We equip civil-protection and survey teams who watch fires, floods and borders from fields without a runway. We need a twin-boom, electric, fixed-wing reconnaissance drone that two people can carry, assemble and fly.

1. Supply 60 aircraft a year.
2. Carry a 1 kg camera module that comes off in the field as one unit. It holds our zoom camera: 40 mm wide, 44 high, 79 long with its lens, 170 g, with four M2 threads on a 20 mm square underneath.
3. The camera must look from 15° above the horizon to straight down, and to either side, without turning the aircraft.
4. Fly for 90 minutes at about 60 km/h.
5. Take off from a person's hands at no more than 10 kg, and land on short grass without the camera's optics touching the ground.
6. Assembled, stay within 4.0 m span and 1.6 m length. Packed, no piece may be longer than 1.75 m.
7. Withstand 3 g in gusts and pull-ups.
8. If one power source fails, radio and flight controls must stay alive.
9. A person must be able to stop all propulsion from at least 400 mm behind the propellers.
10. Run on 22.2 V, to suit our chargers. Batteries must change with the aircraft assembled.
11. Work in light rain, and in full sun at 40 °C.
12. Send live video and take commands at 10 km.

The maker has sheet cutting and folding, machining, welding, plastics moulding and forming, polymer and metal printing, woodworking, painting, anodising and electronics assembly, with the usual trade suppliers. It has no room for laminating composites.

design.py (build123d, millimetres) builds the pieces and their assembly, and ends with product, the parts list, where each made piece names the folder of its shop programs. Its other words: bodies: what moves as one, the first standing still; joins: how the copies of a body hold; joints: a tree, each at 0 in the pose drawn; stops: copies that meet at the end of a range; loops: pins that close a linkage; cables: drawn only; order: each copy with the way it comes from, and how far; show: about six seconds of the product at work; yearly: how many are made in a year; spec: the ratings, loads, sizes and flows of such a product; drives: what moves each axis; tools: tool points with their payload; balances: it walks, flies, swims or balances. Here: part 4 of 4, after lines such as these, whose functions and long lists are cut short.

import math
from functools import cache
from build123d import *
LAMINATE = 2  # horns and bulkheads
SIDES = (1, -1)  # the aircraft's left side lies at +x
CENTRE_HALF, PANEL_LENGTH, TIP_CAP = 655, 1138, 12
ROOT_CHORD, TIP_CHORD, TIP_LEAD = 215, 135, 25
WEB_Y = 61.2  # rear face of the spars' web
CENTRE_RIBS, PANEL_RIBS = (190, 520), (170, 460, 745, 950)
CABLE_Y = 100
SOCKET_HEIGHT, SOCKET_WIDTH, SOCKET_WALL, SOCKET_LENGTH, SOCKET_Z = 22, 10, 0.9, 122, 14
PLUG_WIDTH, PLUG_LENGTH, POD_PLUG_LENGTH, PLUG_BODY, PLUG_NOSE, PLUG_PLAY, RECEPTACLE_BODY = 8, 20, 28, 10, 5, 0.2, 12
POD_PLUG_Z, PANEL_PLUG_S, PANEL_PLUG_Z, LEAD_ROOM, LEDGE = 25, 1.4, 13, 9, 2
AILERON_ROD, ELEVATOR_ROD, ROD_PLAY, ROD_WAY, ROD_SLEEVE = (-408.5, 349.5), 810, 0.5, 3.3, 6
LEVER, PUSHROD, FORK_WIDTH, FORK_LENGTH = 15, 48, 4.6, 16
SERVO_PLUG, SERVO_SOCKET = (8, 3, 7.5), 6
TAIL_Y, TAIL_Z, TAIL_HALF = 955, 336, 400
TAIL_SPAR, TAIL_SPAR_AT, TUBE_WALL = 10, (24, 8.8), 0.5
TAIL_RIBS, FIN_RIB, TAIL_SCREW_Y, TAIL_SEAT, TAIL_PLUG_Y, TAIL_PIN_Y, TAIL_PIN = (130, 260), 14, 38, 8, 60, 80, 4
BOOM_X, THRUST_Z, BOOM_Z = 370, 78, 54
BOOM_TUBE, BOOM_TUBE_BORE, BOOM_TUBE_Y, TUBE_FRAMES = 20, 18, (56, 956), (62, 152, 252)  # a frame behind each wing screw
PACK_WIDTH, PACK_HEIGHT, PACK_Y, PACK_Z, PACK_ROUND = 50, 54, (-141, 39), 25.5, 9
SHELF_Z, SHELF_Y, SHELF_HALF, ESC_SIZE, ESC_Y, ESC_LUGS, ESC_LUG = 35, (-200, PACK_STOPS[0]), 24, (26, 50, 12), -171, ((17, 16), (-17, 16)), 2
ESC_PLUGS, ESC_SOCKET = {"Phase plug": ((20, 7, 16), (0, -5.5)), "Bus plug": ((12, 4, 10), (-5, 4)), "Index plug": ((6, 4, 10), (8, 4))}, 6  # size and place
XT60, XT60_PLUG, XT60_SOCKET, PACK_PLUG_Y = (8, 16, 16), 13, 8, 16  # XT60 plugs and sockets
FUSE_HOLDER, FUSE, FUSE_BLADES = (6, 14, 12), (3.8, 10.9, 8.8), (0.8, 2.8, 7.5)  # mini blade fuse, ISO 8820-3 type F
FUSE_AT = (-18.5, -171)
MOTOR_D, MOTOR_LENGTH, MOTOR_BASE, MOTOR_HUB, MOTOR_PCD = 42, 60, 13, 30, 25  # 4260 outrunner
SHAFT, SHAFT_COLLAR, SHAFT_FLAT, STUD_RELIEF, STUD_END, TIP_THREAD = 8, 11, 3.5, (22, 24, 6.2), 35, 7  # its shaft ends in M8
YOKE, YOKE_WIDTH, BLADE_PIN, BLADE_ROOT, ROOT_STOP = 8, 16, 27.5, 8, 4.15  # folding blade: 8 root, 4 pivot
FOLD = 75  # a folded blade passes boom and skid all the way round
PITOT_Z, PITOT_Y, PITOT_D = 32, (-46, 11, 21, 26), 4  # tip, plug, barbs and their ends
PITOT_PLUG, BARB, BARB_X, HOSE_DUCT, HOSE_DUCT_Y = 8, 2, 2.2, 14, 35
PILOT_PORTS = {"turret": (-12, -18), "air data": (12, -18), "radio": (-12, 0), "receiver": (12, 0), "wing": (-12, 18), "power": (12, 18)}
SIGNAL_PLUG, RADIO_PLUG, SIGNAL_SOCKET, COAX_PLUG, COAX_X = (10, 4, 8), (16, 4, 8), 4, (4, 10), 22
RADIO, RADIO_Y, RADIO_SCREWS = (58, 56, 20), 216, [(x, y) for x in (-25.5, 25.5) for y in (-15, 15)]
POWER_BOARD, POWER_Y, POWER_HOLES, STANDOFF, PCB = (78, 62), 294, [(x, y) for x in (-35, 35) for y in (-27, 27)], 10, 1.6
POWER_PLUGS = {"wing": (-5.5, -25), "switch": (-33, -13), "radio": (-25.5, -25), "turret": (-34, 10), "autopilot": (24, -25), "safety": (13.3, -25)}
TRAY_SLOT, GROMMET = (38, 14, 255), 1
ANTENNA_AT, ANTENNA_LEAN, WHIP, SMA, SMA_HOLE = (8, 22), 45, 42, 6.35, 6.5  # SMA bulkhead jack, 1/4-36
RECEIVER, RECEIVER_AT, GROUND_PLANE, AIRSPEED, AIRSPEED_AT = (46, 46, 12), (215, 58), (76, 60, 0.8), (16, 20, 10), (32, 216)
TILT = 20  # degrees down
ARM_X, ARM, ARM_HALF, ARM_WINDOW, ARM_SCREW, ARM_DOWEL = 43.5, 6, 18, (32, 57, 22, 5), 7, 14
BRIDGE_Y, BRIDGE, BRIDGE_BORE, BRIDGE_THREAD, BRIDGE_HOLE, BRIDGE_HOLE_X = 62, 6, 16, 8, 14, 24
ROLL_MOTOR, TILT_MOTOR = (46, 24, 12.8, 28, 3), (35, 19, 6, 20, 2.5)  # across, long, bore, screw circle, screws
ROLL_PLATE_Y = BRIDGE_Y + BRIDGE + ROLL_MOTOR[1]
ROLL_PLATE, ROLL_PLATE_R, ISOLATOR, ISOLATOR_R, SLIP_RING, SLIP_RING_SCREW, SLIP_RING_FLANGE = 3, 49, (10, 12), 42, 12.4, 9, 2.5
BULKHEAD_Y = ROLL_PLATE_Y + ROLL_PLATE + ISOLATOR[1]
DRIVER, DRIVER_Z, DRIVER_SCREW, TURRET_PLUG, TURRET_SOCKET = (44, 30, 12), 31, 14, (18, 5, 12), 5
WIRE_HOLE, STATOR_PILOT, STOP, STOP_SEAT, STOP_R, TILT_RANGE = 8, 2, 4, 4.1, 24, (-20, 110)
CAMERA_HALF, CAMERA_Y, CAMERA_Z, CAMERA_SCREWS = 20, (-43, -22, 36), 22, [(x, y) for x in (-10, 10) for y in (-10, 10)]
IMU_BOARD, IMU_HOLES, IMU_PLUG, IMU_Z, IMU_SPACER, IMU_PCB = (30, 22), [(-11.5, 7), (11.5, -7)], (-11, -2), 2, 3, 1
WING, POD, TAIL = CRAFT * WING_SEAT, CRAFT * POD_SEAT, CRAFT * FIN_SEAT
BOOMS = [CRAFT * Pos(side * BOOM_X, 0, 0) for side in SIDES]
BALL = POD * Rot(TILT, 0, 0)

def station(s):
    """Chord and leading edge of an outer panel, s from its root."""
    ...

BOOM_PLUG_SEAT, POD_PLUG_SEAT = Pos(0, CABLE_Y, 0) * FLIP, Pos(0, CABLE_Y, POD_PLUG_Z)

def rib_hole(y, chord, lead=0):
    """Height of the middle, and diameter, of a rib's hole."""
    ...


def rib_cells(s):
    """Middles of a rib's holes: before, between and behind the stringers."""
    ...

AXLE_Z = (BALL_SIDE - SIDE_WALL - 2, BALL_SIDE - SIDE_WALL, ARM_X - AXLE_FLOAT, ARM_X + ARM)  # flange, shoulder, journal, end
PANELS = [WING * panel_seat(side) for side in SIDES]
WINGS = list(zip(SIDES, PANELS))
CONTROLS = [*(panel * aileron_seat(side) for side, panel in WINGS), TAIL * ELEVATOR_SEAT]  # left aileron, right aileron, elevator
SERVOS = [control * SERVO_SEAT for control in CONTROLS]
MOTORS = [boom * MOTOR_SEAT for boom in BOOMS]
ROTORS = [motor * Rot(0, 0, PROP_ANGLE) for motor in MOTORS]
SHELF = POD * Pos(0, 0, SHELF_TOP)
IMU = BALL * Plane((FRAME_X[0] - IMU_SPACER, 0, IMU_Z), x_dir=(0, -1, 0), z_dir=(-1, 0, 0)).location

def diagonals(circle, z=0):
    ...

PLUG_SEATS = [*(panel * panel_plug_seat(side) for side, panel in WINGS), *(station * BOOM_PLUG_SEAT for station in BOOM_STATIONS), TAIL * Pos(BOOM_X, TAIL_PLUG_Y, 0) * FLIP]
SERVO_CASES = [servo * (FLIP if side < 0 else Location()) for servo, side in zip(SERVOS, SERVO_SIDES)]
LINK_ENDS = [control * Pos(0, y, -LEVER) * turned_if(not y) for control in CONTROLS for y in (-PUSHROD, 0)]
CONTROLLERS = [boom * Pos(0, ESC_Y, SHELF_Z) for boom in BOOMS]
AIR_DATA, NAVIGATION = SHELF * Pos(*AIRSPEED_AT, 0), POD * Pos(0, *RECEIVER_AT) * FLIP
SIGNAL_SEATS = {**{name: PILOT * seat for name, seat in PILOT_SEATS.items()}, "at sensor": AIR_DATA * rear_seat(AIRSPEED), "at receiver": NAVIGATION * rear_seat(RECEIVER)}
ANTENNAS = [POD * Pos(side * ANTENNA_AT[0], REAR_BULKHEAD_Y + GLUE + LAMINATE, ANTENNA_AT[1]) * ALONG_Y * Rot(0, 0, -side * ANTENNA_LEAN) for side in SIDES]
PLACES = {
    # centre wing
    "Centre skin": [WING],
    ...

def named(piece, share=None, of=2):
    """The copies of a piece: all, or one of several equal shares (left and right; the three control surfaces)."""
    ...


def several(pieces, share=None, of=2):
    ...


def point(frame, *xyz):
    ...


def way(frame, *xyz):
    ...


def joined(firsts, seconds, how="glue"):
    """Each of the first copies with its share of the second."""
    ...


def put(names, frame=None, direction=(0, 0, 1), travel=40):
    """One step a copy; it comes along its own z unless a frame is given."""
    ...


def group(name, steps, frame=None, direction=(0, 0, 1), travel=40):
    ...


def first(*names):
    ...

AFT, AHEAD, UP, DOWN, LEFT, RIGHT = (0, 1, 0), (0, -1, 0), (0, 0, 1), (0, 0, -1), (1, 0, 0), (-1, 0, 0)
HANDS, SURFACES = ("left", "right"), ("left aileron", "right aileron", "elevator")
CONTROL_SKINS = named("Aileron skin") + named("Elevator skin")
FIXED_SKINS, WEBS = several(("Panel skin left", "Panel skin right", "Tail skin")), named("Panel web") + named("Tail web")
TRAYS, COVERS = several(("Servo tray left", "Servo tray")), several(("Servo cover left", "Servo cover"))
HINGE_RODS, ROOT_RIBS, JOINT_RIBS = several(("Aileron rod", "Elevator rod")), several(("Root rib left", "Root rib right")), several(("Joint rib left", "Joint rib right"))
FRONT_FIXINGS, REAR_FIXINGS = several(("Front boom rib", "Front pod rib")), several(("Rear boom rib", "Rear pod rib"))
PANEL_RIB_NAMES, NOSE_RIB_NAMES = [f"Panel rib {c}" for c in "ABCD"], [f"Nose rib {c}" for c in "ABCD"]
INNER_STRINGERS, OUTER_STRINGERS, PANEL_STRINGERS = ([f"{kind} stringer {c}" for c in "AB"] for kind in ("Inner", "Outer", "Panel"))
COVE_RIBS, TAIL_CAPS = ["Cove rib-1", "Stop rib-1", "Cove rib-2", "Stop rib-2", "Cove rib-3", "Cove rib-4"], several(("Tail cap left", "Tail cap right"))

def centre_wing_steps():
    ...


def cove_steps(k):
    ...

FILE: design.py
def control_steps(k, rod_way):
    hinge, ribs, (fork, other) = CONTROLS[k], named("Control rib", k, 3), named("Link fork", k, 3)
    return [*group(SURFACES[k], [*first(CONTROL_SKINS[k]), *put([ribs[0], ribs[1], ribs[3]], hinge, LEFT, 390), *put([ribs[2], ribs[4]], hinge, RIGHT, 390),
                                 *put(named("Horn", k, 3), hinge, DOWN)], hinge, AFT, 50),
            *put([HINGE_RODS[k]], hinge, rod_way, ELEVATOR_ROD + 20),
            *group(f"{SURFACES[k]} servo", [*first(*several(("Servo case", "Servo output"), k, 3)), *put(named("Servo arm", k, 3), SERVO_CASES[k], RIGHT, 10),
                                            *put(several(("Servo arm screw", "Servo plug"), k, 3))], hinge, DOWN),
            *put([COVERS[k]], hinge, DOWN), *put(named("Servo screw", k, 3)),
            *group(f"{SURFACES[k]} pushrod", [*first(*named("Pushrod", k, 3)), *put(named("Link nut", k, 3), direction=DOWN, travel=12),
                                              *put([fork, other], direction=AHEAD, travel=12)], hinge, DOWN),
            *put(several(("Link bolt", "Link bolt nut"), k, 3), travel=10)]


def panel_steps(k):
    panel, outward, inward = PANELS[k], (LEFT, RIGHT)[k], (RIGHT, LEFT)[k]
    return [*first(*named("Panel spar", k)), *put([f"Joiner socket-{k + 3}", *several(PANEL_RIB_NAMES, k)], panel, AFT), *put(several(NOSE_RIB_NAMES, k), panel, AHEAD),
            *put([WEBS[k]], panel, AFT), *cove_steps(k), *put(several(PANEL_STRINGERS, k), panel, UP), *put([FIXED_SKINS[k]], panel, outward, PANEL_LENGTH + 20),
            *put([ROOT_RIBS[k]], panel, inward, 70), *put([f"Wing peg-{k + 1}", f"Plug-{k + 1}"], panel, inward), *put([f"Tip cap {HANDS[k]}-1"], panel, outward),
            *control_steps(k, inward), *put(named("Link fairing", k), CONTROLS[k], DOWN)]


def tailplane_steps():
    return [*first("Tail spar-1"), *put(named("Tail rib", 0) + ["Fin rib-1"], TAIL, LEFT, 300), *put(named("Tail rib", 1) + ["Fin rib-2"], TAIL, RIGHT, 300),
            *put("Tail web", TAIL, AFT), *cove_steps(2), *put("Tail stringer", TAIL, UP), *put("Tail skin", TAIL, LEFT, 2 * TAIL_HALF + 20), *put(["Receptacle-5", *named("Tail bush")]),
            *put(TAIL_CAPS[:1], TAIL, LEFT, 70), *put(TAIL_CAPS[1:], TAIL, RIGHT, 70), *put("Rod insert"), *control_steps(2, LEFT), *put("Rod screw")]


def boom_steps(k):
    boom = BOOMS[k]
    return [*first(*named("Boom nose", k)), *put(named("Boom middle", k), boom, AFT), *put(named("Boom tube", k), boom, AFT, 400),
            *put(several(("Front cone", "Rear cone", "Fin"), k), boom, AFT, 560), *put(named("Saddle", k), WING, UP), *put(several(("Skid", "Tail skid"), k), boom, DOWN),
            *put(named("Wing insert", k, 3) + several(("Tail insert", "Tail pin"), k) + [f"Hatch insert-{k + 1}"]),
            *put([f"Plug-{k + 3}"] + ["Plug-5"] * (k == 0), direction=DOWN), *put(several(("Battery tray", "Fuse holder"), k), boom, UP, 90),
            {"put": named("Motor controller", k), "path": [[0, 0, 14], [0, 20, 0], [0, 0, 60]]}, *put(named("Lug screw", k), travel=70),
            *group(f"{HANDS[k]} motor", [*first(*several(("Motor stator", "Motor rotor"), k)), *put(several(("Firewall", "Motor screw"), k), travel=50)], boom, AHEAD, 70),
            *put(named("Firewall screw", k)), *put(several((*ESC_PLUGS, "Tap fuse", "Battery pack"), k), boom, UP, 90), {"put": named("Battery strap", k), "in_place": "wound"},
            *put(named("Pack plug", k), travel=70), *put(named("Battery hatch", k)), *put([f"Hatch screw-{k + 1}"])]


def propeller_steps(k):
    return [*put(several(("Prop adapter", "Set screw", "Drive pin"), k)),
            *group(f"{HANDS[k]} propeller", [*first(*named("Yoke", k)), *put(named("Blade", k), direction=LEFT, travel=20), *put(several(("Blade bolt", "Blade nut"), k))], ROTORS[k]),
            *put(several(("Prop washer", "Prop nut", "Spinner", "Spinner screw"), k))]


def pod_steps():
    signal_plugs = named("Signal plug")
    tray = [*first("Avionics tray-1"), *put(several(("Grommet", "Radio", "Radio screw", "Radio plug", "Coax plug", "Airspeed sensor", "Standoff"))), *put(named("Board screw", 0)),
            *put(signal_plugs[-2:-1], travel=10), *put("Power board"), *put(named("Board screw", 1)), *put(several(("Gel pad", "Autopilot")) + signal_plugs[:-2])]
    return [*first("Pod shell-1"), *put("Front bulkhead", POD, AHEAD), *group("antennas", [*first("Rear bulkhead-1"), *put(several(("Antenna", "Antenna nut")))], POD, AFT),
            *put("Pod tail", POD, AFT), *put("Pylon", WING, DOWN), *put(named("Wing insert", 2, 3) + named("Hatch insert", 1) + several(("Main switch", "Power socket"))),
            *put("Pod plug", direction=DOWN), *put("Pitot", WING, AHEAD), *group("avionics", tray, POD, UP, 130), *put("Tray screw", travel=100),
            *group("hatch", [*first("Pod hatch-1"), *put("Navigation receiver"), *put(signal_plugs[-1:], travel=10), *put("Ground plane")], POD), *put(named("Hatch screw", 1))]


def turret_steps():
    sight = [*first("Camera frame-1"), *put(several(("Board spacer", "Inertial board", "Inertial screw", "Camera", "Camera screw")))]
    ball = [*first("Ball motor half-1"), {"put": ["Tilt rotor-1", "Tilt stator-1"], "from": LEFT, "travel": 30}, *put(several(("Tilt rotor screw", "Ball dowel"))),
            *group("sight", sight, BALL, RIGHT, 70), *put("Frame screw", travel=70),
            *group("lens", [*first("Lens ring-1"), *put("Window")], BALL, RIGHT),
            *group("bearing half", [*first("Ball bearing half-1"), *put("Tilt axle", BALL, LEFT, 60)], BALL, RIGHT, 50), *put("Ball screw", travel=50),
            *put("Motor arm", POD, LEFT), *put(several(("Tilt stator screw", "Cable bush")))]
    arm = [*first("Bearing arm-1"), {"put": ["Bearing outer ring-1", "Bearing inner ring-1"], "from": LEFT, "travel": 20}, *put("Tilt stop")]
    back = [*first("Nose bulkhead-1"), *put(several(("Turret controller", "Controller screw")))]
    return [*first("Roll plate-1"), *put("Isolator", direction=DOWN), *put(named("Isolator screw", 0)),
            {"put": ["Roll stator-1", "Roll rotor-1"], "from": AHEAD, "travel": 30}, *put("Roll stator screw"),
            {"put": ["Slip ring-1", "Slip ring rotor-1"], "from": AFT, "travel": 40}, *put(several(("Slip ring screw", "Fork bridge", "Roll rotor screw", "Arm dowel"))),
            *group("ball", ball, POD, LEFT, 120), *group("bearing arm", arm, POD, RIGHT), *put("Arm screw"), *put("Cheek", direction=LEFT), *put("Cheek screw"),
            *group("bulkhead", back, POD, AFT), *put(named("Isolator screw", 1))]


# Leads are laid through the ribs before a skin closes, and out through their pocket; their contacts are latched into the back of the housing, which is then seated
ORDER = [
    *centre_wing_steps(),
    *(step for k in (0, 1) for step in (*group(f"{HANDS[k]} boom", boom_steps(k), WING, DOWN), *put(named("Wing screw", k, 3)))),
    *group("tailplane", tailplane_steps(), TAIL), *put("Tail screw"),
    *group("pod", pod_steps(), WING), *put(named("Wing screw", 2, 3), travel=50),
    *group("camera module", [*first("Barrel-1"), *put("Latch insert"), *put("Dome", POD, AHEAD), *group("turret", turret_steps(), POD, AFT, 230),
                             *put(several(("Bulkhead screw", "Turret plug")), travel=60)], POD, AHEAD),
    {"put": named("Latch screw"), "path": [[0, 0, -14], [80, 0, 0]]}, *put("Upper latch screw"),
    *(step for k in (0, 1) for step in (*group(f"{HANDS[k]} panel", panel_steps(k), PANELS[k], (LEFT, RIGHT)[k], 130), *put([f"Joiner screw-{k + 3}"]))),
    *propeller_steps(0), *propeller_steps(1), *put("Safety plug"),
]

JOINS = [
    *joined(several(("Centre rib", "Centre nose rib")) + FRONT_FIXINGS + REAR_FIXINGS + named("Joiner socket", 0), "Centre spar"),
    *joined(several(("Centre spar", "Centre web", "Centre rib", "Centre nose rib", *INNER_STRINGERS, *OUTER_STRINGERS)) + FRONT_FIXINGS + REAR_FIXINGS + JOINT_RIBS, "Centre skin"),
    *joined(named("Centre rib") + REAR_FIXINGS, "Centre web"),
    *(join for k, strips in enumerate((INNER_STRINGERS, OUTER_STRINGERS)) for strip in strips for join in joined(strip, named("Centre rib")[k::2])),
    *joined(named("Fixing bush")[::2], FRONT_FIXINGS), *joined(named("Fixing bush")[1::2], REAR_FIXINGS),
    *joined("Wing insert", [*named("Saddle"), "Pylon-1"]), *joined("Tail insert", "Fin"), *joined("Tail bush", "Fin rib"),
    *joined("Joiner socket", JOINT_RIBS + ROOT_RIBS), *joined(named("Joiner socket", 1), "Panel spar"),
    *joined(several(("Receptacle", "Pod receptacle")), [*JOINT_RIBS, *named("Rear boom rib"), "Fin rib-1", "Rear pod rib-1"]),
    *joined(several(("Plug", "Pod plug")), [*ROOT_RIBS, *named("Saddle"), "Fin-1", "Pylon-1"]),
    *(join for rib in PANEL_RIB_NAMES + NOSE_RIB_NAMES for join in (*joined(rib, "Panel spar"), *joined(rib, FIXED_SKINS[:2]))),
    *(join for rib in PANEL_RIB_NAMES for strip in ("Panel web", *PANEL_STRINGERS) for join in joined(rib, strip)),
    *(join for part in ("Panel spar", *PANEL_STRINGERS, ROOT_RIBS, several(("Tip cap left", "Tip cap right"))) for join in joined(part, FIXED_SKINS[:2])),
    *joined("Wing peg", ROOT_RIBS), *joined(WEBS, FIXED_SKINS), *joined(TAIL_CAPS + named("Tail stringer"), "Tail skin"), *joined("Tail rib", "Tail stringer"),
    *joined(COVE_RIBS, WEBS), *joined(COVE_RIBS, FIXED_SKINS), *joined("Hinge bracket", WEBS), *joined(TRAYS, WEBS), *joined(TRAYS, FIXED_SKINS),
    *joined("Control rib", CONTROL_SKINS), *joined("Horn", CONTROL_SKINS), *joined("Horn", named("Control rib")[::5]),
    *joined("Link fairing", COVERS[:2]),
    *(join for part in ("Tail spar", "Tail web", "Tail skin") for join in joined(several(("Tail rib", "Fin rib")), part)),
    *joined("Boom middle", "Boom nose"), *joined("Front cone", "Boom middle"), *joined("Rear cone", "Front cone"), *joined("Fin", "Rear cone"),
    *(join for section in ("Boom nose", "Boom middle", "Front cone", "Rear cone", "Fin") for join in joined("Boom tube", section)),
    *joined("Saddle", "Boom nose"), *joined("Saddle", "Boom middle"), *joined("Skid", "Boom nose"), *joined("Skid", "Boom middle"), *joined("Tail skid", "Fin"),
    *joined("Battery tray", "Boom nose"), *joined("Fuse holder", "Boom nose"), *joined("Tail pin", "Fin"), *joined("Battery strap", "Battery tray"),
    *joined(several(("Front bulkhead", "Rear bulkhead", "Pod tail", "Pylon", "Power socket")), "Pod shell"), *joined("Pitot", "Pylon"), *joined("Dome", "Barrel"),
    *joined("Slip ring rotor", "Roll rotor"), *joined("Tilt stop", "Bearing arm"), *joined("Cable bush", "Motor arm"),
    *joined("Tilt axle", "Ball bearing half"), *joined("Window", "Lens ring"), *joined("Lens ring", "Ball motor half"),
    *joined("Drive pin", "Prop adapter", "press"), *joined("Arm dowel", "Fork bridge", "press"), *joined("Ball dowel", "Ball motor half", "press"),
    *joined("Main switch", "Pod shell", "press"),  # its clips spring out behind the panel
    *joined("Battery strap", "Battery pack", "tie"),  # hook-and-loop, opened by hand
    *joined("Bearing outer ring", "Bearing arm"),  # a retaining compound that lets go under a puller
    # adhesive tape that peels off
    *joined(several(("Gel pad", "Airspeed sensor")), "Avionics tray"), *joined("Gel pad", "Autopilot"),
    *joined("Navigation receiver", "Pod hatch"), *joined("Ground plane", "Navigation receiver"),
    # knurled inserts, melted into the nylon with a hot tip
    *joined("Latch insert", "Barrel", "press"), *joined("Rod insert", TAIL_CAPS, "press"), *joined("Hatch insert", [*named("Boom nose"), "Pod shell-1", "Pod shell-1"], "press"),
    # plugged in by hand, and held by their spring contacts
    *(join for plug in (*ESC_PLUGS, "Pack plug") for join in joined(plug, "Motor controller", "press")),
    *joined("Safety plug", "Power socket", "press"), *joined("Tap fuse", "Fuse holder", "press"), *joined("Servo plug", "Servo case", "press"),
    *joined("Signal plug", ["Autopilot-1"] * len(PILOT_PORTS) + ["Airspeed sensor-1", "Navigation receiver-1"], "press"),
    *joined(several(("Radio plug", "Coax plug")), "Radio", "press"), *joined("Turret plug", "Turret controller", "press"),
]

BODIES = {
    "airframe": ["Centre skin-1"],
    **{f"{HANDS[k]} propeller": several(("Motor rotor", "Prop adapter", "Set screw", "Drive pin", "Yoke", "Blade bolt", "Blade nut", "Prop washer", "Prop nut", "Spinner", "Spinner screw"), k)
       for k in (0, 1)},
    **{f"blade {k + 1}": named("Blade", k, 4) for k in range(4)},
    **{name: [CONTROL_SKINS[k], *several(("Control rib", "Horn"), k, 3)] for k, name in enumerate(SURFACES)},
    **{f"{name} servo": several(("Servo output", "Servo arm", "Servo arm screw"), k, 3) for k, name in enumerate(SURFACES)},
    **{f"{name} pushrod": several(("Pushrod", "Link fork", "Link nut", "Link bolt", "Link bolt nut"), k, 3) for k, name in enumerate(SURFACES)},
    "turret fork": several(("Roll rotor", "Slip ring rotor", "Roll rotor screw", "Fork bridge", "Motor arm", "Bearing arm", "Arm screw", "Arm dowel", "Cheek", "Cheek screw",
                            "Tilt stator", "Tilt stator screw", "Cable bush", "Bearing outer ring", "Tilt stop")),
    "turret ball": several(("Tilt rotor", "Tilt rotor screw", "Ball motor half", "Ball bearing half", "Ball screw", "Ball dowel", "Tilt axle", "Bearing inner ring", "Camera",
                            "Camera frame", "Camera screw", "Frame screw", "Inertial board", "Board spacer", "Inertial screw", "Lens ring", "Window")),
}


def hinge(name, on, moves, frame, axis, **more):
    return {"name": name, "type": "hinge", "on": on, "moves": moves, "at": point(frame, 0, 0, 0), "axis": way(frame, *axis), **more}


THROWS = ([-15, 20], [-15, 20], [-25, 25])  # trailing edge up is positive
JOINTS = [
    *(hinge(f"{hand} propeller", "airframe", f"{hand} propeller", PLACES["Yoke"][k], UP) for k, hand in enumerate(HANDS)),
    # spin opens the blades, and the airstream folds them once the controller has parked the propeller level
    *(hinge(f"blade {k + 1} fold", f"{HANDS[k // 2]} propeller", f"blade {k + 1}", place, AFT, range=[0, FOLD], holds_by="load") for k, place in enumerate(PLACES["Blade"])),
    *(hinge(name, "airframe", name, CONTROLS[k], LEFT, range=THROWS[k]) for k, name in enumerate(SURFACES)),
    *(hinge(f"{name} servo", "airframe", f"{name} servo", SERVOS[k], LEFT) for k, name in enumerate(SURFACES)),
    *(hinge(f"{name} pushrod", f"{name} servo", f"{name} pushrod", LINK_ENDS[2 * k], LEFT) for k, name in enumerate(SURFACES)),
    hinge("turret roll", "airframe", "turret fork", POD, AFT),
    hinge("turret tilt", "turret fork", "turret ball", POD, LEFT, range=[limit - TILT for limit in TILT_RANGE]),
]


def cable(d, colour, *stops, body="airframe", abreast=LEFT, shift=0):
    """Each stop is a frame, a point in it and a direction, and its body if that is another. The shift goes square to the cable."""
    def stop(frame, at, heading, on=body):
        ahead = Vector(way(frame, *heading))
        aside = ahead.cross(Vector(abreast)).cross(ahead).normalized() * shift if shift else Vector()
        return [on, point(Pos(aside) * frame, *at), way(frame, *heading)]

    return {"d": d, "finish": f"{colour} rubber", "through": [stop(*each) for each in stops]}


def ribbon(d, colours, abreast, *stops, **more):
    """Cores that lie side by side."""
    return [cable(d, colour, *stops, abreast=abreast, shift=d * (k - (len(colours) - 1) / 2), **more) for k, colour in enumerate(colours)]


SUPPLY, SERVO_LEAD = ("red", "black"), ("brown", "red", "orange")
SENSOR_LEAD = (*SUPPLY, "white", "yellow")


def boom_cables(k):
    boom, motor, controller, plug = BOOMS[k], MOTORS[k], CONTROLLERS[k], PLUG_SEATS[2 + k]
    (fuse_x, fuse_y), fuse_z, fuse_end = FUSE_AT, SHELF_Z + 8, FUSE_HOLDER[1] / 2
    pack_y = ESC_Y + PACK_PLUG_Y
    pack = ((boom, (0, -122, PACK_Z + PACK_HEIGHT), UP), (boom, (0, -138.5, 95), AHEAD), (boom, (0, pack_y, 78.5), DOWN), (controller, (0, PACK_PLUG_Y, ESC_SIZE[2] + XT60_PLUG), DOWN))

    def into(name, x=0):
        return PLACES[name][k], (x, 0, ESC_PLUGS[name][0][2]), DOWN

    def forward(y, z):
        """From the saddle's plug through the front frame, and beside the pack."""
        return ((plug, (1.5, y, PLUG_BODY), UP), (boom, (-8, CABLE_Y + y - 6, 70), (-1, -0.7, -0.4)), (boom, (-25, TUBE_FRAMES[0], z), AHEAD),
                (boom, (-30, 34, z), AHEAD), (boom, (-30, -145, z), AHEAD))

    return [
        *ribbon(4, SUPPLY, LEFT, *pack), cable(1.2, "white", *pack, shift=5),
        *ribbon(4, ("yellow", "red", "black"), LEFT, (motor, (0, -23.3, 0.5 - MOTOR_BASE), (0, -0.5, -1)), (boom, (0, -228, 49), AFT), (boom, (0, -203, 51.5), AFT),
                (PLACES["Phase plug"][k], (0, -ESC_PLUGS["Phase plug"][0][1] / 2, 10.5), AFT)),
        cable(1.6, "grey", (motor, (6.5, -22, -10.5), (1, -0.5, -0.5)), (boom, (12, -240, 52), AFT), (boom, (13, -195, 52), AFT), (boom, (13, -176, 59), (0, 1, 0.5)), into("Index plug")),
        cable(1.6, "red", (boom, (fuse_x, fuse_y + fuse_end, fuse_z), AFT), (boom, (fuse_x, -157, 50), UP), (boom, (-13, -162, 58), (1, -1, 0)), into("Bus plug", -4)),
        cable(1.6, "red", *forward(-6, 53), (boom, (-29, -178, 52), AHEAD), (boom, (-23.5, -186, 46.5), (1, 0, -0.8)), (boom, (fuse_x, fuse_y - fuse_end, fuse_z), AFT)),
        cable(1.6, "black", *forward(-3, 55), (boom, (-22, -160, 61), (1, -0.5, 0.4)), (boom, (-11, -166, 62), (1, -0.2, -0.3)), into("Bus plug")),
        cable(1.6, "grey", *forward(0, 57), (boom, (-22, -159, 64), (1, -0.5, 0.4)), (boom, (-8, -166, 65), (1, -0.2, -0.3)), into("Bus plug", 4)),
    ]


SERVO_PLUG_BACK, POD_PLUG = (0, 0, SERVO_PLUG[2]), WING * POD_PLUG_SEAT


def wing_cables(k):
    side, panel, inward, outward = SIDES[k], PANELS[k], (RIGHT, LEFT)[k], (LEFT, RIGHT)[k]
    hole, turn, first_rib = rib_hole(CABLE_Y, ROOT_CHORD)[0], LEAD_ROOM - 3, PANEL_RIBS[0]
    middle = rib_cells(first_rib)[1]

    def from_boom(y):
        return (PLUG_SEATS[2 + k], (0, y, -RECEPTACLE_BODY), DOWN), (WING, (side * (BOOM_X - turn), CABLE_Y + y, RECEPTACLE_BODY + turn), inward)

    def to_pod(y, higher):
        return ((WING, (side * CENTRE_RIBS[0], CABLE_Y, hole + higher), inward), (POD_PLUG, (side * (2 + turn), y, -RECEPTACLE_BODY - turn), inward),
                (POD_PLUG, (side * 2, y, -RECEPTACLE_BODY), UP))

    return [
        *ribbon(1.6, (*SUPPLY, "grey"), AFT, *from_boom(-4), *to_pod(-7, 2.5)),
        *(ribbon(1.2, SERVO_LEAD, AFT, *from_boom(1), *to_pod(-1, 0)) if side > 0 else []),  # the elevator's
        *ribbon(1.2, SERVO_LEAD, AFT, (PLUG_SEATS[k], (0, 0, -RECEPTACLE_BODY), DOWN), (PLUG_SEATS[k], (0, 0, -26), DOWN), (WING, (side * CENTRE_RIBS[1], CABLE_Y, hole), inward),
                (WING, (side * BOOM_X, CABLE_Y + 5, RECEPTACLE_BODY + LEAD_ROOM / 2), inward), *to_pod(5, -2.5)),
        *ribbon(1.2, SERVO_LEAD, AFT, (PLUG_SEATS[k], (0, 0, PLUG_BODY), UP), (panel, (side * 60, CABLE_Y, PANEL_PLUG_Z), outward), (panel, (side * 130, middle, PANEL_PLUG_Z), outward),
                (panel, (side * first_rib, middle, rib_hole(middle, *station(first_rib))[0]), outward), (PLACES["Servo plug"][k], SERVO_PLUG_BACK, DOWN)),
    ]


def board_plug(name, heading, along=0):
    return PLACES["Power board"][0], (POWER_PLUGS[name][0] + along, POWER_PLUGS[name][1], PCB + 7), heading


def signal_plug(name, heading):
    return SIGNAL_SEATS[name], (0, 0, SIGNAL_PLUG[2]), heading


def to_radio(slot, x):
    """Down through the tray's slot."""
    return (SHELF, (slot, TRAY_SLOT[2] - 1, 0), DOWN), (PLACES["Radio plug"][0], (-x, 0, RADIO_PLUG[2]), DOWN)


def trunk(d, colours, x, y, slot, *stops):
    """From the pylon's plug, up its duct and through the tray's slot."""
    return ribbon(d, colours, LEFT, (POD_PLUG, (0, 1.5 * y, PLUG_BODY), UP), (POD_PLUG, (0, 1.5 * y, PLUG_BODY + 5), UP), (WING, (x, CABLE_Y + y, 62), UP),
                  (WING, (x, CABLE_Y + y, 82), UP), (SHELF, (slot[0], TRAY_SLOT[2] + slot[1], 0), UP), *stops)


def fork_cable(side, colour, z, *stops):
    """From the slip ring along the bridge, through the arm's window and under the cheek to the tilt axis."""
    return cable(1.2, colour, (POD, (side * 1.5, BRIDGE_Y + BRIDGE - 1, 0), AHEAD), (POD, (side * 8, BRIDGE_Y - 1.6, 0), (side, 0, 0)),
                 (POD, (side * 30, BRIDGE_Y - 2, 0), (side, -0.1, 0)), (POD, (side * 46.5, 46, 0), (side * 0.5, -1, 0)), (POD, (side * 51.5, 28, 0), (side * 0.1, -1, 0)),
                 (POD, (side * 54.6, 6, 0), AHEAD), (POD, (side * 49, 0, 0), (-side, 0, 0)), *stops, body="turret fork", abreast=UP, shift=z)


def service_loop(x):
    """Slack, so that the camera module comes out far enough to be unplugged."""
    back = DRIVER_BACK - TURRET_SOCKET + TURRET_PLUG[2]
    return ((POD, (x, 178, 8), (0, -1, -1)), (POD, (x, 153, -36), AHEAD), (POD, (x, back + 12, -20), UP), (POD, (x, back + 12, DRIVER_Z - 12), UP),
            (POD, (x, back, DRIVER_Z), AHEAD))


def backward(*stops):
    return [(frame, at, [-v for v in heading]) for frame, at, heading in stops[::-1]]


DRIVER_BACK = BULKHEAD_Y + LAMINATE + DRIVER[2]
# Supply rails
#   22.2 V, 32 A: each boom's pack > pack plug > controller > phase plug > motor.
#   22.2 V, 2.6 A: each controller's tap > bus plug > 7.5 A fuse > saddle plug > wing > pod plug (two contacts a core) > power board, where diodes join the two > main switch.
#     Behind the switch four branches have a fuse each, on the 22.2 V side, so that a fault in the payload leaves radio, autopilot and servos alive:
#   22.2 V, 0.4 A, fused at 1 A: radio.
#   12 V, 1.1 A, fused at 1.25 A: turret plug > turret controller, which drives both turret motors and feeds encoders, camera and inertial board.
#   6 V, 3 A, fused at 2.5 A: pod plug, which bridges it to three contacts > wing > panel plugs and fin plug > the three servos.
#   5 V, 1 A, fused at 1 A: autopilot > navigation receiver and air-data sensor; and > safety plug > both controllers' enable inputs.
#     Without the safety plug the controllers' gate drivers are locked off: pulling it, or the main switch, stops both motors from behind the wing.
# Signals
#   autopilot <> CAN <> both controllers: throttle and parking out; volts, amps, charge used and the pack's temperature back. The power board's dividers give both voltages again.
#   pack's thermistor > pack plug > controller; motor's index sensor > index plug > controller; autopilot > the three servos;
#   autopilot <> radio, receiver, air-data sensor and turret controller; pitot > total and static hose > air-data sensor;
#   turret controller <> roll motor and encoder, and through the slip ring <> tilt motor and encoder, inertial board and camera; video > radio > two antennas.
CABLES = [
    *boom_cables(0), *boom_cables(1), *wing_cables(0), *wing_cables(1),
    *ribbon(1.2, SERVO_LEAD, (1, 0.5, 1), (PLUG_SEATS[2], (-1.5, 5, PLUG_BODY), UP), (BOOMS[0], (10, 98, 70), (1, -0.7, -0.4)), (BOOMS[0], (24, TUBE_FRAMES[0], BOOM_Z), AHEAD),
            (BOOMS[0], (12, 46, BOOM_Z), RIGHT), (BOOMS[0], (0, BOOM_TUBE_Y[0], BOOM_Z), AFT), (BOOMS[0], (0, BOOM_TUBE_Y[1], BOOM_Z), AFT), (BOOMS[0], (0, 985, 85), UP),
            (PLUG_SEATS[4], (0, 0, PLUG_BODY + 20), DOWN), (PLUG_SEATS[4], (0, 0, PLUG_BODY), DOWN)),
    *ribbon(1.2, SERVO_LEAD, AFT, (PLUG_SEATS[4], (0, 0, -RECEPTACLE_BODY), DOWN), (TAIL, (BOOM_X - 4, TAIL_PLUG_Y, RECEPTACLE_BODY + 3.7), RIGHT),
            *((TAIL, (x, TAIL_PLUG_Y, TAIL_SPAR_AT[1]), RIGHT) for x in TAIL_RIBS[::-1]), (PLACES["Servo plug"][2], SERVO_PLUG_BACK, DOWN)),
    # right tap, left tap, servo supply and enable
    *(core for colours, x, y, pin in ((SUPPLY, -3, 0.5, -10), (SUPPLY, 0, 3, -2), (SUPPLY, 3, -1.5, 6), (("blue",), 1, 5.5, 12))
      for core in trunk(1.6, colours, x, y, (POWER_PLUGS["wing"][0] + pin, 2), (SHELF, (POWER_PLUGS["wing"][0] + pin, 263, 25), AFT), board_plug("wing", DOWN, pin))),
    *trunk(0.9, ("grey", "orange", "orange", "orange", "grey"), 0, -4, (-3, -3.5), (SHELF, (-7, 244, 34), (-0.4, -1, 0)), signal_plug("wing", DOWN)),
    *ribbon(1.2, SENSOR_LEAD, LEFT, board_plug("autopilot", UP), (SHELF, (18, 252, 36), (-0.3, -1, 0)), signal_plug("power", DOWN)),
    *ribbon(1.2, SUPPLY, LEFT, board_plug("radio", UP), (SHELF, (-19, 261, 28), (0.7, -1, 0)), *to_radio(-12, -5)),
    *ribbon(1.6, SUPPLY, LEFT, board_plug("turret", UP), (SHELF, (-30, 285, 40), AHEAD), (SHELF, (-24, 205, 44), (0.2, -1, 0)), *service_loop(-6)),
    *(cable(1.6, "red", (PLACES["Main switch"][0], (side * 3.5, 0, -17), DOWN), (POD, (side * 2 - 12, 345, 20), (-0.6, -1, 0)), (POD, (side * 2 - 33, 296, 26), AHEAD),
            board_plug("switch", DOWN, side * 2)) for side in SIDES),
    *(cable(1.2, "blue", (PLACES["Power socket"][0], (0, -side * 3.6, -XT60[2]), DOWN), (POD, (side + 10, 368, 14), AHEAD), (POD, (side + 13, 284, 16), AHEAD),
            board_plug("safety", DOWN, side)) for side in SIDES),
    cable(2, "white", signal_plug("radio", UP), (SHELF, (-2, 236, 42), (0.5, 1, 0)), *to_radio(4, 0)),
    *ribbon(0.9, SENSOR_LEAD, LEFT, signal_plug("air data", UP), (SHELF, (20, 206, 33), (0.7, 1, 0)), (SHELF, (32, 238, 13), DOWN), signal_plug("at sensor", DOWN)),
    # slack, so that the hatch lifts far enough to be unplugged
    *ribbon(0.9, SENSOR_LEAD, (1, 0, 1), signal_plug("receiver", UP), (POD, (20, 245, 30), AFT), (POD, (24, 300, 32), AFT), (POD, (12, 314, 39), (-1, 0, 0.4)),
            (POD, (0, 300, 46), AHEAD), signal_plug("at receiver", DOWN)),
    cable(2, "white", signal_plug("turret", UP), (SHELF, (-7, 190, 35), (0.5, -1, 0)), *service_loop(0)),
    cable(2, "yellow", *backward(*service_loop(6)), (SHELF, (4, 205, 46), AFT), (SHELF, (8, 240, 46), AFT), *to_radio(12, 5)),
    *(cable(1.8, "black", (antenna, (0, 0, -8), DOWN), (POD, (side * 30, 372, -26), (0, -1, -1)), (POD, (side * 10, 325, -52), AHEAD), (POD, (side * 30, 288, -44), AHEAD),
            (plug, (0, 0, COAX_PLUG[1]), DOWN)) for side, antenna, plug in zip(SIDES, ANTENNAS, PLACES["Coax plug"])),
    *(cable(3, "clear", (WING, (x, PITOT_Y[3], PITOT_Z), AFT), (WING, (x, HOSE_DUCT_Y, PITOT_Z + 10), UP), (WING, (x, HOSE_DUCT_Y, 82), UP), (POD, (14 + x, 179, -44), (1, -0.6, 0.7)),
            (POD, (30 + x, 171, -27), UP), (AIR_DATA, (x, -32, AIRSPEED[2] / 2), AFT), (AIR_DATA, (x, -AIRSPEED[1] / 2 - 5, AIRSPEED[2] / 2), AFT)) for x in (-BARB_X, BARB_X)),
    *ribbon(1.2, ("yellow", "red", "black", "grey"), UP, (POD, (DRIVER[0] / 2, DRIVER_BACK - 4, 21), LEFT), (POD, (38, BULKHEAD_Y + 1, 5), AHEAD),
            (POD, (ROLL_MOTOR[0] / 2, ROLL_PLATE_Y - 4, 0), RIGHT)),
    *ribbon(1.2, (*SUPPLY, "grey", "violet"), LEFT, (POD, (0, DRIVER_BACK - 3, DRIVER_Z - DRIVER[1] / 2), DOWN), (POD, (0, ROLL_PLATE_Y + ROLL_PLATE + SLIP_RING_FLANGE, 0), AHEAD)),
    fork_cable(1, "grey", -0.6, (POD, (ARM_X - STATOR_PILOT, 0, 0), RIGHT)), fork_cable(1, "violet", 0.6, (POD, (ARM_X - STATOR_PILOT, 0, 0), RIGHT)),
    fork_cable(-1, "grey", -0.6, (BALL, (-AXLE_Z[0] - 1, 0, 0), LEFT, "turret ball"), (IMU, (*IMU_PLUG, IMU_PCB + 2), DOWN, "turret ball")),
    fork_cable(-1, "violet", 0.6, *((BALL, at, heading, "turret ball") for at, heading in (
        ((-AXLE_Z[0] - 1, 0, 0), LEFT), ((-33, 8, 5), (0, 1, 0.4)), ((-24, 36, 10), (0.5, 1, 0)), ((-15, 44, 12), LEFT), ((-8, CAMERA_Y[2], 12), AHEAD)))),
]

GREY, BLACK, BARE_PRINT, NATURAL = "#9fa2a8 paint", "#101114 paint", "#d8d6d0 plastic", "aluminium"


def made(material, finish, *pieces, **more):
    return {piece: {"folder": piece.lower().replace(" ", "_"), "material": material, "finish": finish, **more} for piece in pieces}


def standard(name, *pieces, **more):
    return {piece: {"bought": name, **more} for piece in pieces}


def unit(name, finish, material, grams, *threads):
    return {"bought": name, "finish": finish, "material": material, "grams": grams, **({"threads": list(threads)} if threads else {})}


def thread(d, start, end, male=False):
    return {"male": male, "d": d, "pitch": {2: 0.4, 2.5: 0.45, 3: 0.5, 4: 0.7, 5: 0.8, 8: 1.25, SMA: 0.706}[d], "from": list(start), "to": list(end)}


def threads_round(d, circle, z0, z1):
    return [thread(d, point(place, 0, 0, z0), point(place, 0, 0, z1)) for place in diagonals(circle)]


OUTRUNNER = "brushless outrunner motor 4260, 270 rpm/V, 22.2 V 600 W, two ball bearings, M8 shaft end and Hall index sensor"
SERVO = "wing servo 30 x 10 x 35, 6 V 5 W, metal gears 300:1, 0.8 N m, potentiometer"
ROLL_DRIVE = "gimbal motor 46 x 24 with hollow shaft, two bearings and magnetic encoder, 12 V 6 W"
TILT_DRIVE = "gimbal motor 35 x 19 with hollow shaft, two bearings and magnetic encoder, 12 V 4 W"
CAPSULE, CONNECTOR = "capsule slip ring 12.4, 12 ways 2 A", "keyed {}-way crimp connector 5 A, {}"

product = {
    "name": "Twin-boom electric reconnaissance drone",
    "yearly": 60,
    "pieces": {
        **made("PC", GREY, "Centre skin", "Panel skin left", "Panel skin right", "Tail skin", "Aileron skin", "Elevator skin"),
        **made("aluminium 5052-H32", NATURAL, "Centre spar", "Panel spar", "Ground plane", "Roll plate", "Camera frame"),
        **made("aluminium 5052-H32", "black anodised aluminium", "Avionics tray"),
        **made("aluminium 6061-T6", NATURAL, "Joiner socket", "Tail spar", "Tilt axle", "Lens ring"),
        **made("aluminium 6061-T6", "black anodised aluminium", "Firewall", "Fork bridge", "Motor arm", "Bearing arm"),
        **made("aluminium 7075-T6", NATURAL, "Joiner", "Prop adapter", "Fixing bush", "Wing insert", "Tail bush", "Tail insert"),
        **made("aluminium 7075-T6", "black anodised aluminium", "Yoke"),
        **made("plywood", "plywood", "Centre web", "Panel web", "Tail web", "Centre rib", "Centre nose rib", *PANEL_RIB_NAMES, *NOSE_RIB_NAMES, "Tail rib", "Battery tray",
               *INNER_STRINGERS, *OUTER_STRINGERS, *PANEL_STRINGERS, "Tail stringer"),
        **made("phenolic laminate", "#2a2c28 plastic", "Horn", "Front bulkhead", "Rear bulkhead", "Nose bulkhead"),
        **made("PA12", GREY, "Root rib left", "Root rib right", "Tip cap left", "Tip cap right", "Tail cap left", "Tail cap right", "Servo cover", "Servo cover left", "Boom nose",
               "Boom middle", "Front cone", "Rear cone", "Fin", "Saddle", "Skid", "Tail skid", "Battery hatch", "Barrel", "Pod shell", "Pod tail", "Pod hatch", "Pylon"),
        **made("PA12", BARE_PRINT, "Front boom rib", "Rear boom rib", "Front pod rib", "Rear pod rib", "Joint rib left", "Joint rib right", "Fin rib", "Control rib",
               "Cove rib", "Stop rib", "Hinge bracket", "Servo tray", "Servo tray left", "Spinner"),
        **made("PA12", "#44474c paint", "Link fairing"),
        **made("PA12", BLACK, "Ball motor half", "Ball bearing half", "Cheek"),
        **made("FR4", "green plastic", "Power board", "Inertial board"),
        # screws that go into metal are locked by a nylon patch, and the set screws by threadlocker
        **standard("ISO7380 M5x30", "Wing screw", finish="blackened steel"), **standard("ISO7380 M5x10", "Upper latch screw", finish="blackened steel"),
        **standard("ISO7380 M4x8", "Joiner screw"), **standard("ISO7380 M4x16", "Tail screw"), **standard("ISO4026 M4x6", "Set screw", "Rod screw"),
        **standard("ISO7380 M3x6", "Hatch screw", "Firewall screw", "Radio screw", "Board screw", "Controller screw", "Isolator screw"),
        **standard("ISO7380 M3x8", "Motor screw", "Roll stator screw"), **standard("ISO7380 M3x10", "Roll rotor screw"), **standard("ISO7380 M3x12", "Arm screw", "Spinner screw"),
        **standard("ISO7380 M2.5x6", "Servo arm screw", "Tilt rotor screw"),
        **standard("ISO7380 M2.5x8", "Cheek screw", finish="blackened steel"), **standard("ISO7380 M2.5x10", "Tilt stator screw"),
        **standard("ISO7045 M2x5", "Slip ring screw"), **standard("ISO7045 M2x6", "Camera screw", "Inertial screw"), **standard("ISO7045 M2x8", "Link bolt"),
        **standard("TAPPING 2.2x9.5", "Servo screw", "Ball screw", "Frame screw"), **standard("TAPPING 2.9x9.5", "Tray screw", "Bulkhead screw", "Lug screw"),
        **standard("INSERT M5x8", "Latch insert"), **standard("INSERT M4x6", "Rod insert"), **standard("INSERT M3x4", "Hatch insert"),
        **standard("ISO2338 6x30", "Wing peg"), **standard("ISO2338 4x12", "Tail pin"), **standard("ISO2338 3x10", "Drive pin", "Arm dowel", "Ball dowel"),
        **standard("ROD M2x28", "Pushrod"), **standard("ISO4032 M2", "Link nut"), **standard("ISO10511 M2", "Link bolt nut"),
        **standard("ISO10511 M3", "Blade nut", finish="blackened steel"), **standard("ISO7040 M8", "Prop nut"),
        **standard("ISO7089 M8", "Prop washer"), **standard("BEARING 688", "Bearing outer ring", "Bearing inner ring"),
        "Motor stator": unit(OUTRUNNER, "copper", "steel", 165, *threads_round(3, MOTOR_PCD, 0, -7)),
        "Motor rotor": unit(OUTRUNNER, "black anodised aluminium", "steel", 115, thread(SHAFT, (0, 0, STUD_RELIEF[1]), (0, 0, STUD_END), male=True),
                            thread(3, (0, 0, STUD_END), (0, 0, STUD_END - TIP_THREAD))),
        "Blade bolt": unit("shoulder screw 4 x 16, M3, class 12.9", "blackened steel", "steel", 2.6, thread(3, (0, 0, -YOKE_WIDTH), (0, 0, -YOKE_WIDTH - 6), male=True)),
        "Blade": unit("folding propeller blade 19 x 12, carbon, root 8, pivot 4", "#131413 plastic", "carbon fibre", 19),
        "Servo case": unit(SERVO, "black anodised aluminium", "aluminium", 25),
        "Servo output": unit(SERVO, "steel", "steel", 3, thread(2.5, (0.5, 0, 0), (7, 0, 0))),
        "Servo plug": unit("keyed 3-way servo plug 3 A", "black plastic", "PA6", 0.3),
        "Servo arm": unit("servo arm 15, 25-tooth spline", "black anodised aluminium", "aluminium", 1),
        "Link fork": unit("fork head M2", "blackened steel", "steel", 1.3, thread(2, (0, FORK_LENGTH, 0), (0, 7.5, 0))),
        "Aileron rod": unit("ground carbon rod 2.95 x 758", "black plastic", "carbon fibre", 8),
        "Elevator rod": unit("ground carbon rod 2.95 x 810", "black plastic", "carbon fibre", 8.5),
        "Boom tube": unit("roll-wrapped carbon tube 20 x 18 x 900", "black plastic", "carbon fibre", 84),
        "Plug": unit(CONNECTOR.format(14, "plug"), "#2f7d3a plastic", "PA6", 3),
        "Receptacle": unit(CONNECTOR.format(14, "socket"), "#2f7d3a plastic", "PA6", 3),
        "Pod plug": unit(CONNECTOR.format(24, "plug"), "#2f7d3a plastic", "PA6", 4.5),
        "Pod receptacle": unit(CONNECTOR.format(24, "socket"), "#2f7d3a plastic", "PA6", 4.5),
        "Battery pack": unit("lithium-polymer battery pack 6S 22.2 V 8 Ah with protection board and thermistor", "#27477f plastic", "PVC", 1150),
        "Battery strap": unit("hook-and-loop strap 20", "black fabric", "fabric", 4),
        "Motor controller": unit("brushless motor controller 60 A 25 V with heat sink, current limit at 32 A, propeller parking, enable input and CAN telemetry",
                                 "#a22 plastic", "aluminium", 52),
        "Phase plug": unit("keyed 3-way motor plug 40 A", "yellow plastic", "PA6", 3),
        "Bus plug": unit("keyed 6-way plug 8 A", "black plastic", "PA6", 0.8),
        "Index plug": unit("keyed 3-way plug 1 A", "white plastic", "PA6", 0.3),
        "Main switch": unit("sealed rocker switch 21 x 15, IP65, 6 A 28 V DC", "black plastic", "PA6", 4),
        "Power socket": unit("XT60 panel socket 60 A", "yellow plastic", "PA6", 4),
        "Pack plug": unit("XT60I plug 60 A with a signal pin", "yellow plastic", "PA6", 4),
        "Safety plug": unit("XT60 loop plug with a pull tab", "red plastic", "PA6", 6),
        "Fuse holder": unit("in-line holder for a mini blade fuse", "black plastic", "PA6", 1.5),
        "Tap fuse": unit("mini blade fuse 7.5 A 32 V", "#7a4a20 plastic", "PA6", 0.5),
        "Pitot": unit("pitot-static tube 4 x 72 with two barbs", "blackened steel", "stainless steel", 5),
        "Dome": unit("optical dome 132 x 2 with a 42 skirt", "clear", "acrylic", 103),
        "Window": unit("coated glass window 45 x 1.5", "clear", "glass", 6),
        "Latch screw": unit("DIN 653 knurled thumb screw M5x10", "blackened steel", "steel", 11, thread(5, (0, 0, 0), (0, 0, -10), male=True)),
        "Autopilot": unit("autopilot with two inertial units and barometer, 5 V 2.5 W", "#d9731a plastic", "aluminium", 60),
        "Gel pad": unit("self-adhesive gel pad 12 x 12 x 5", "#5a9bd0 rubber", "silicone", 0.8),
        "Radio": unit("digital data and video radio 2.4 GHz, 9 to 30 V, 7 W", "black anodised aluminium", "aluminium", 110, *(thread(3, (x, y, 0), (x, y, 6)) for x, y in RADIO_SCREWS)),
        "Radio plug": unit("keyed 12-way plug 1 A", "white plastic", "PA6", 0.5),
        "Signal plug": unit("keyed 8-way plug 1 A", "white plastic", "PA6", 0.3),
        "Coax plug": unit("MMCX coaxial plug", "brass", "brass", 0.6),

        "Antenna": unit("angled stub antenna 2.4 GHz on an SMA bulkhead jack", "black plastic", "ABS", 9, thread(SMA, (0, 0, 0), (0, 0, -8), male=True)),
        "Antenna nut": unit("SMA nut 1/4-36", "brass", "brass", 0.4, thread(SMA, (0, 0, 0), (0, 0, 2))),
        "Grommet": unit("oval rubber grommet 38 x 14 for 2 sheet", "black rubber", "rubber", 0.8),
        "Airspeed sensor": unit("air-data sensor for differential and static pressure, 5 V 0.02 W", "black plastic", "ABS", 5),
        "Navigation receiver": unit("satellite navigation receiver with compass, 5 V 0.3 W", "#d8c8a8 plastic", "ABS", 32),
        "Standoff": unit("hexagon standoff M3 x 10", "aluminium", "aluminium", 0.6, thread(3, (0, 0, 0), (0, 0, STANDOFF))),
        "Turret controller": unit("two-axis gimbal motor driver, 12 V, 2 A out", "#27477f plastic", "aluminium", 26, *(thread(3, (side * DRIVER_SCREW, 0, 0), (side * DRIVER_SCREW, 0, 6)) for side in SIDES)),
        "Turret plug": unit("keyed 10-way plug 2 A", "white plastic", "PA6", 1),
        "Isolator": unit("rubber bobbin mount 10 x 12, M3 both ends, 70 Shore A, 60 N/mm axial and 10 in shear", "black rubber", "rubber", 2.5,
                         thread(3, (0, 0, 0), (0, 0, 5)), thread(3, (0, 0, ISOLATOR[1]), (0, 0, ISOLATOR[1] - 5))),
        "Roll stator": unit(ROLL_DRIVE, "copper", "steel", 62, *threads_round(3, ROLL_MOTOR[3] + 4, 0, 6)),
        "Roll rotor": unit(ROLL_DRIVE, "black anodised aluminium", "steel", 43, *threads_round(3, ROLL_MOTOR[3], ROLL_MOTOR[1], ROLL_MOTOR[1] - 5)),
        "Tilt stator": unit(TILT_DRIVE, "copper", "steel", 36, *threads_round(2.5, TILT_MOTOR[3], 0, 6)),
        "Tilt rotor": unit(TILT_DRIVE, "black anodised aluminium", "steel", 24, *threads_round(2.5, TILT_MOTOR[3], TILT_MOTOR[1], TILT_MOTOR[1] - 5)),
        "Slip ring": unit(CAPSULE, "black plastic", "ABS", 7),
        "Slip ring rotor": unit(CAPSULE, "brass", "brass", 4),
        "Cable bush": unit("rubber cable bush 8 x 6 x 4", "black rubber", "rubber", 0.2),
        "Tilt stop": unit("rubber bumper pin 4 x 9", "black rubber", "rubber", 0.2),
        "Camera": unit("zoom block camera 10 x, 12 V 2.5 W", "#15171c plastic", "aluminium", 170, *(thread(2, (x, y, -CAMERA_Z), (x, y, 5 - CAMERA_Z)) for x, y in CAMERA_SCREWS)),
        "Board spacer": unit("nylon spacer 4 x 2.2 x 3", "white plastic", "PA6", 0.03),
    },
    "bodies": BODIES,
    "joins": JOINS,
    "joints": JOINTS,
    "stops": [{"joint": f"blade {k + 1} fold", "at": angle, "between": [f"Blade-{k + 1}", f"Yoke-{k // 2 + 1}"]} for k in range(4) for angle in (0, FOLD)],
    "loops": [{"between": [f"{name} pushrod", name], "at": point(LINK_ENDS[2 * k + 1], 0, 0, 0), "axis": way(CONTROLS[k], *LEFT)} for k, name in enumerate(SURFACES)],
    "drives": [
        *({"joint": f"{hand} propeller", "by": several(("Motor stator", "Motor rotor"), k), "rated": 0.9, "peak": 1.1, "speed": 33000, "brake": False} for k, hand in enumerate(HANDS)),
        *({"joint": name, "by": several(("Servo case", "Servo output"), k, 3), "rated": 0.5, "peak": 0.8, "speed": 400, "brake": False} for k, name in enumerate(SURFACES)),
        {"joint": "turret roll", "by": ["Roll stator-1", "Roll rotor-1"], "rated": 0.1, "peak": 0.15, "speed": 120, "brake": False},
        {"joint": "turret tilt", "by": ["Tilt stator-1", "Tilt rotor-1"], "rated": 0.06, "peak": 0.1, "speed": 120, "brake": False},
    ],
    "tools": [{"on": "Nose bulkhead-1", "at": point(POD, 0, 0, 0), "payload_kg": 1}],
    "balances": True,
    "cables": CABLES,
    "order": ORDER,
    "show": [
        {"move": {"left propeller": 660, "right propeller": 660, "elevator": 25, "turret tilt": -40}, "seconds": 1.3, "steady": True},
        {"move": {"left propeller": 1380, "right propeller": 1380, "elevator": 0, "left aileron": 20, "right aileron": -15, "turret tilt": 45, "turret roll": 60}, "seconds": 1.3, "steady": True},
        {"move": {"left propeller": 2130, "right propeller": 2130, "left aileron": -15, "right aileron": 20, "turret tilt": 70, "turret roll": -60}, "seconds": 1.3, "steady": True},
        {"move": {"left propeller": 2880, "right propeller": 2880, "elevator": -25, "left aileron": 0, "right aileron": 0, "turret tilt": 0, "turret roll": 0}, "seconds": 1.3, "steady": True},
        {"move": {**{f"blade {k + 1} fold": FOLD for k in range(4)}, "elevator": 10}, "seconds": 0.8},
        {"move": {**{f"blade {k + 1} fold": 0 for k in range(4)}, "elevator": 0}, "seconds": 0.6},
    ],
    "spec": {"size": [3600, 1400, None], "grams": 8500, "volts": 22.2, "run_hours": 1.5,
             "loads": [  # a panel's lift at 3 g, the tailplane's load at full elevator, and each propeller's static thrust
                 {"on": "Tail spar-1", "newtons": 40, "way": list(DOWN), "at": point(TAIL, 0, *TAIL_SPAR_AT)},
                 *({"on": f"Panel spar-{k + 1}", "newtons": 70, "way": list(UP), "at": point(panel, side * PANEL_RIBS[1], WEB_Y, SOCKET_Z)} for k, (side, panel) in enumerate(WINGS)),
                 *({"on": f"Yoke-{k + 1}", "newtons": 35, "way": list(AHEAD), "at": point(place, 0, 0, 0)} for k, place in enumerate(PLACES["Yoke"]))]},
}
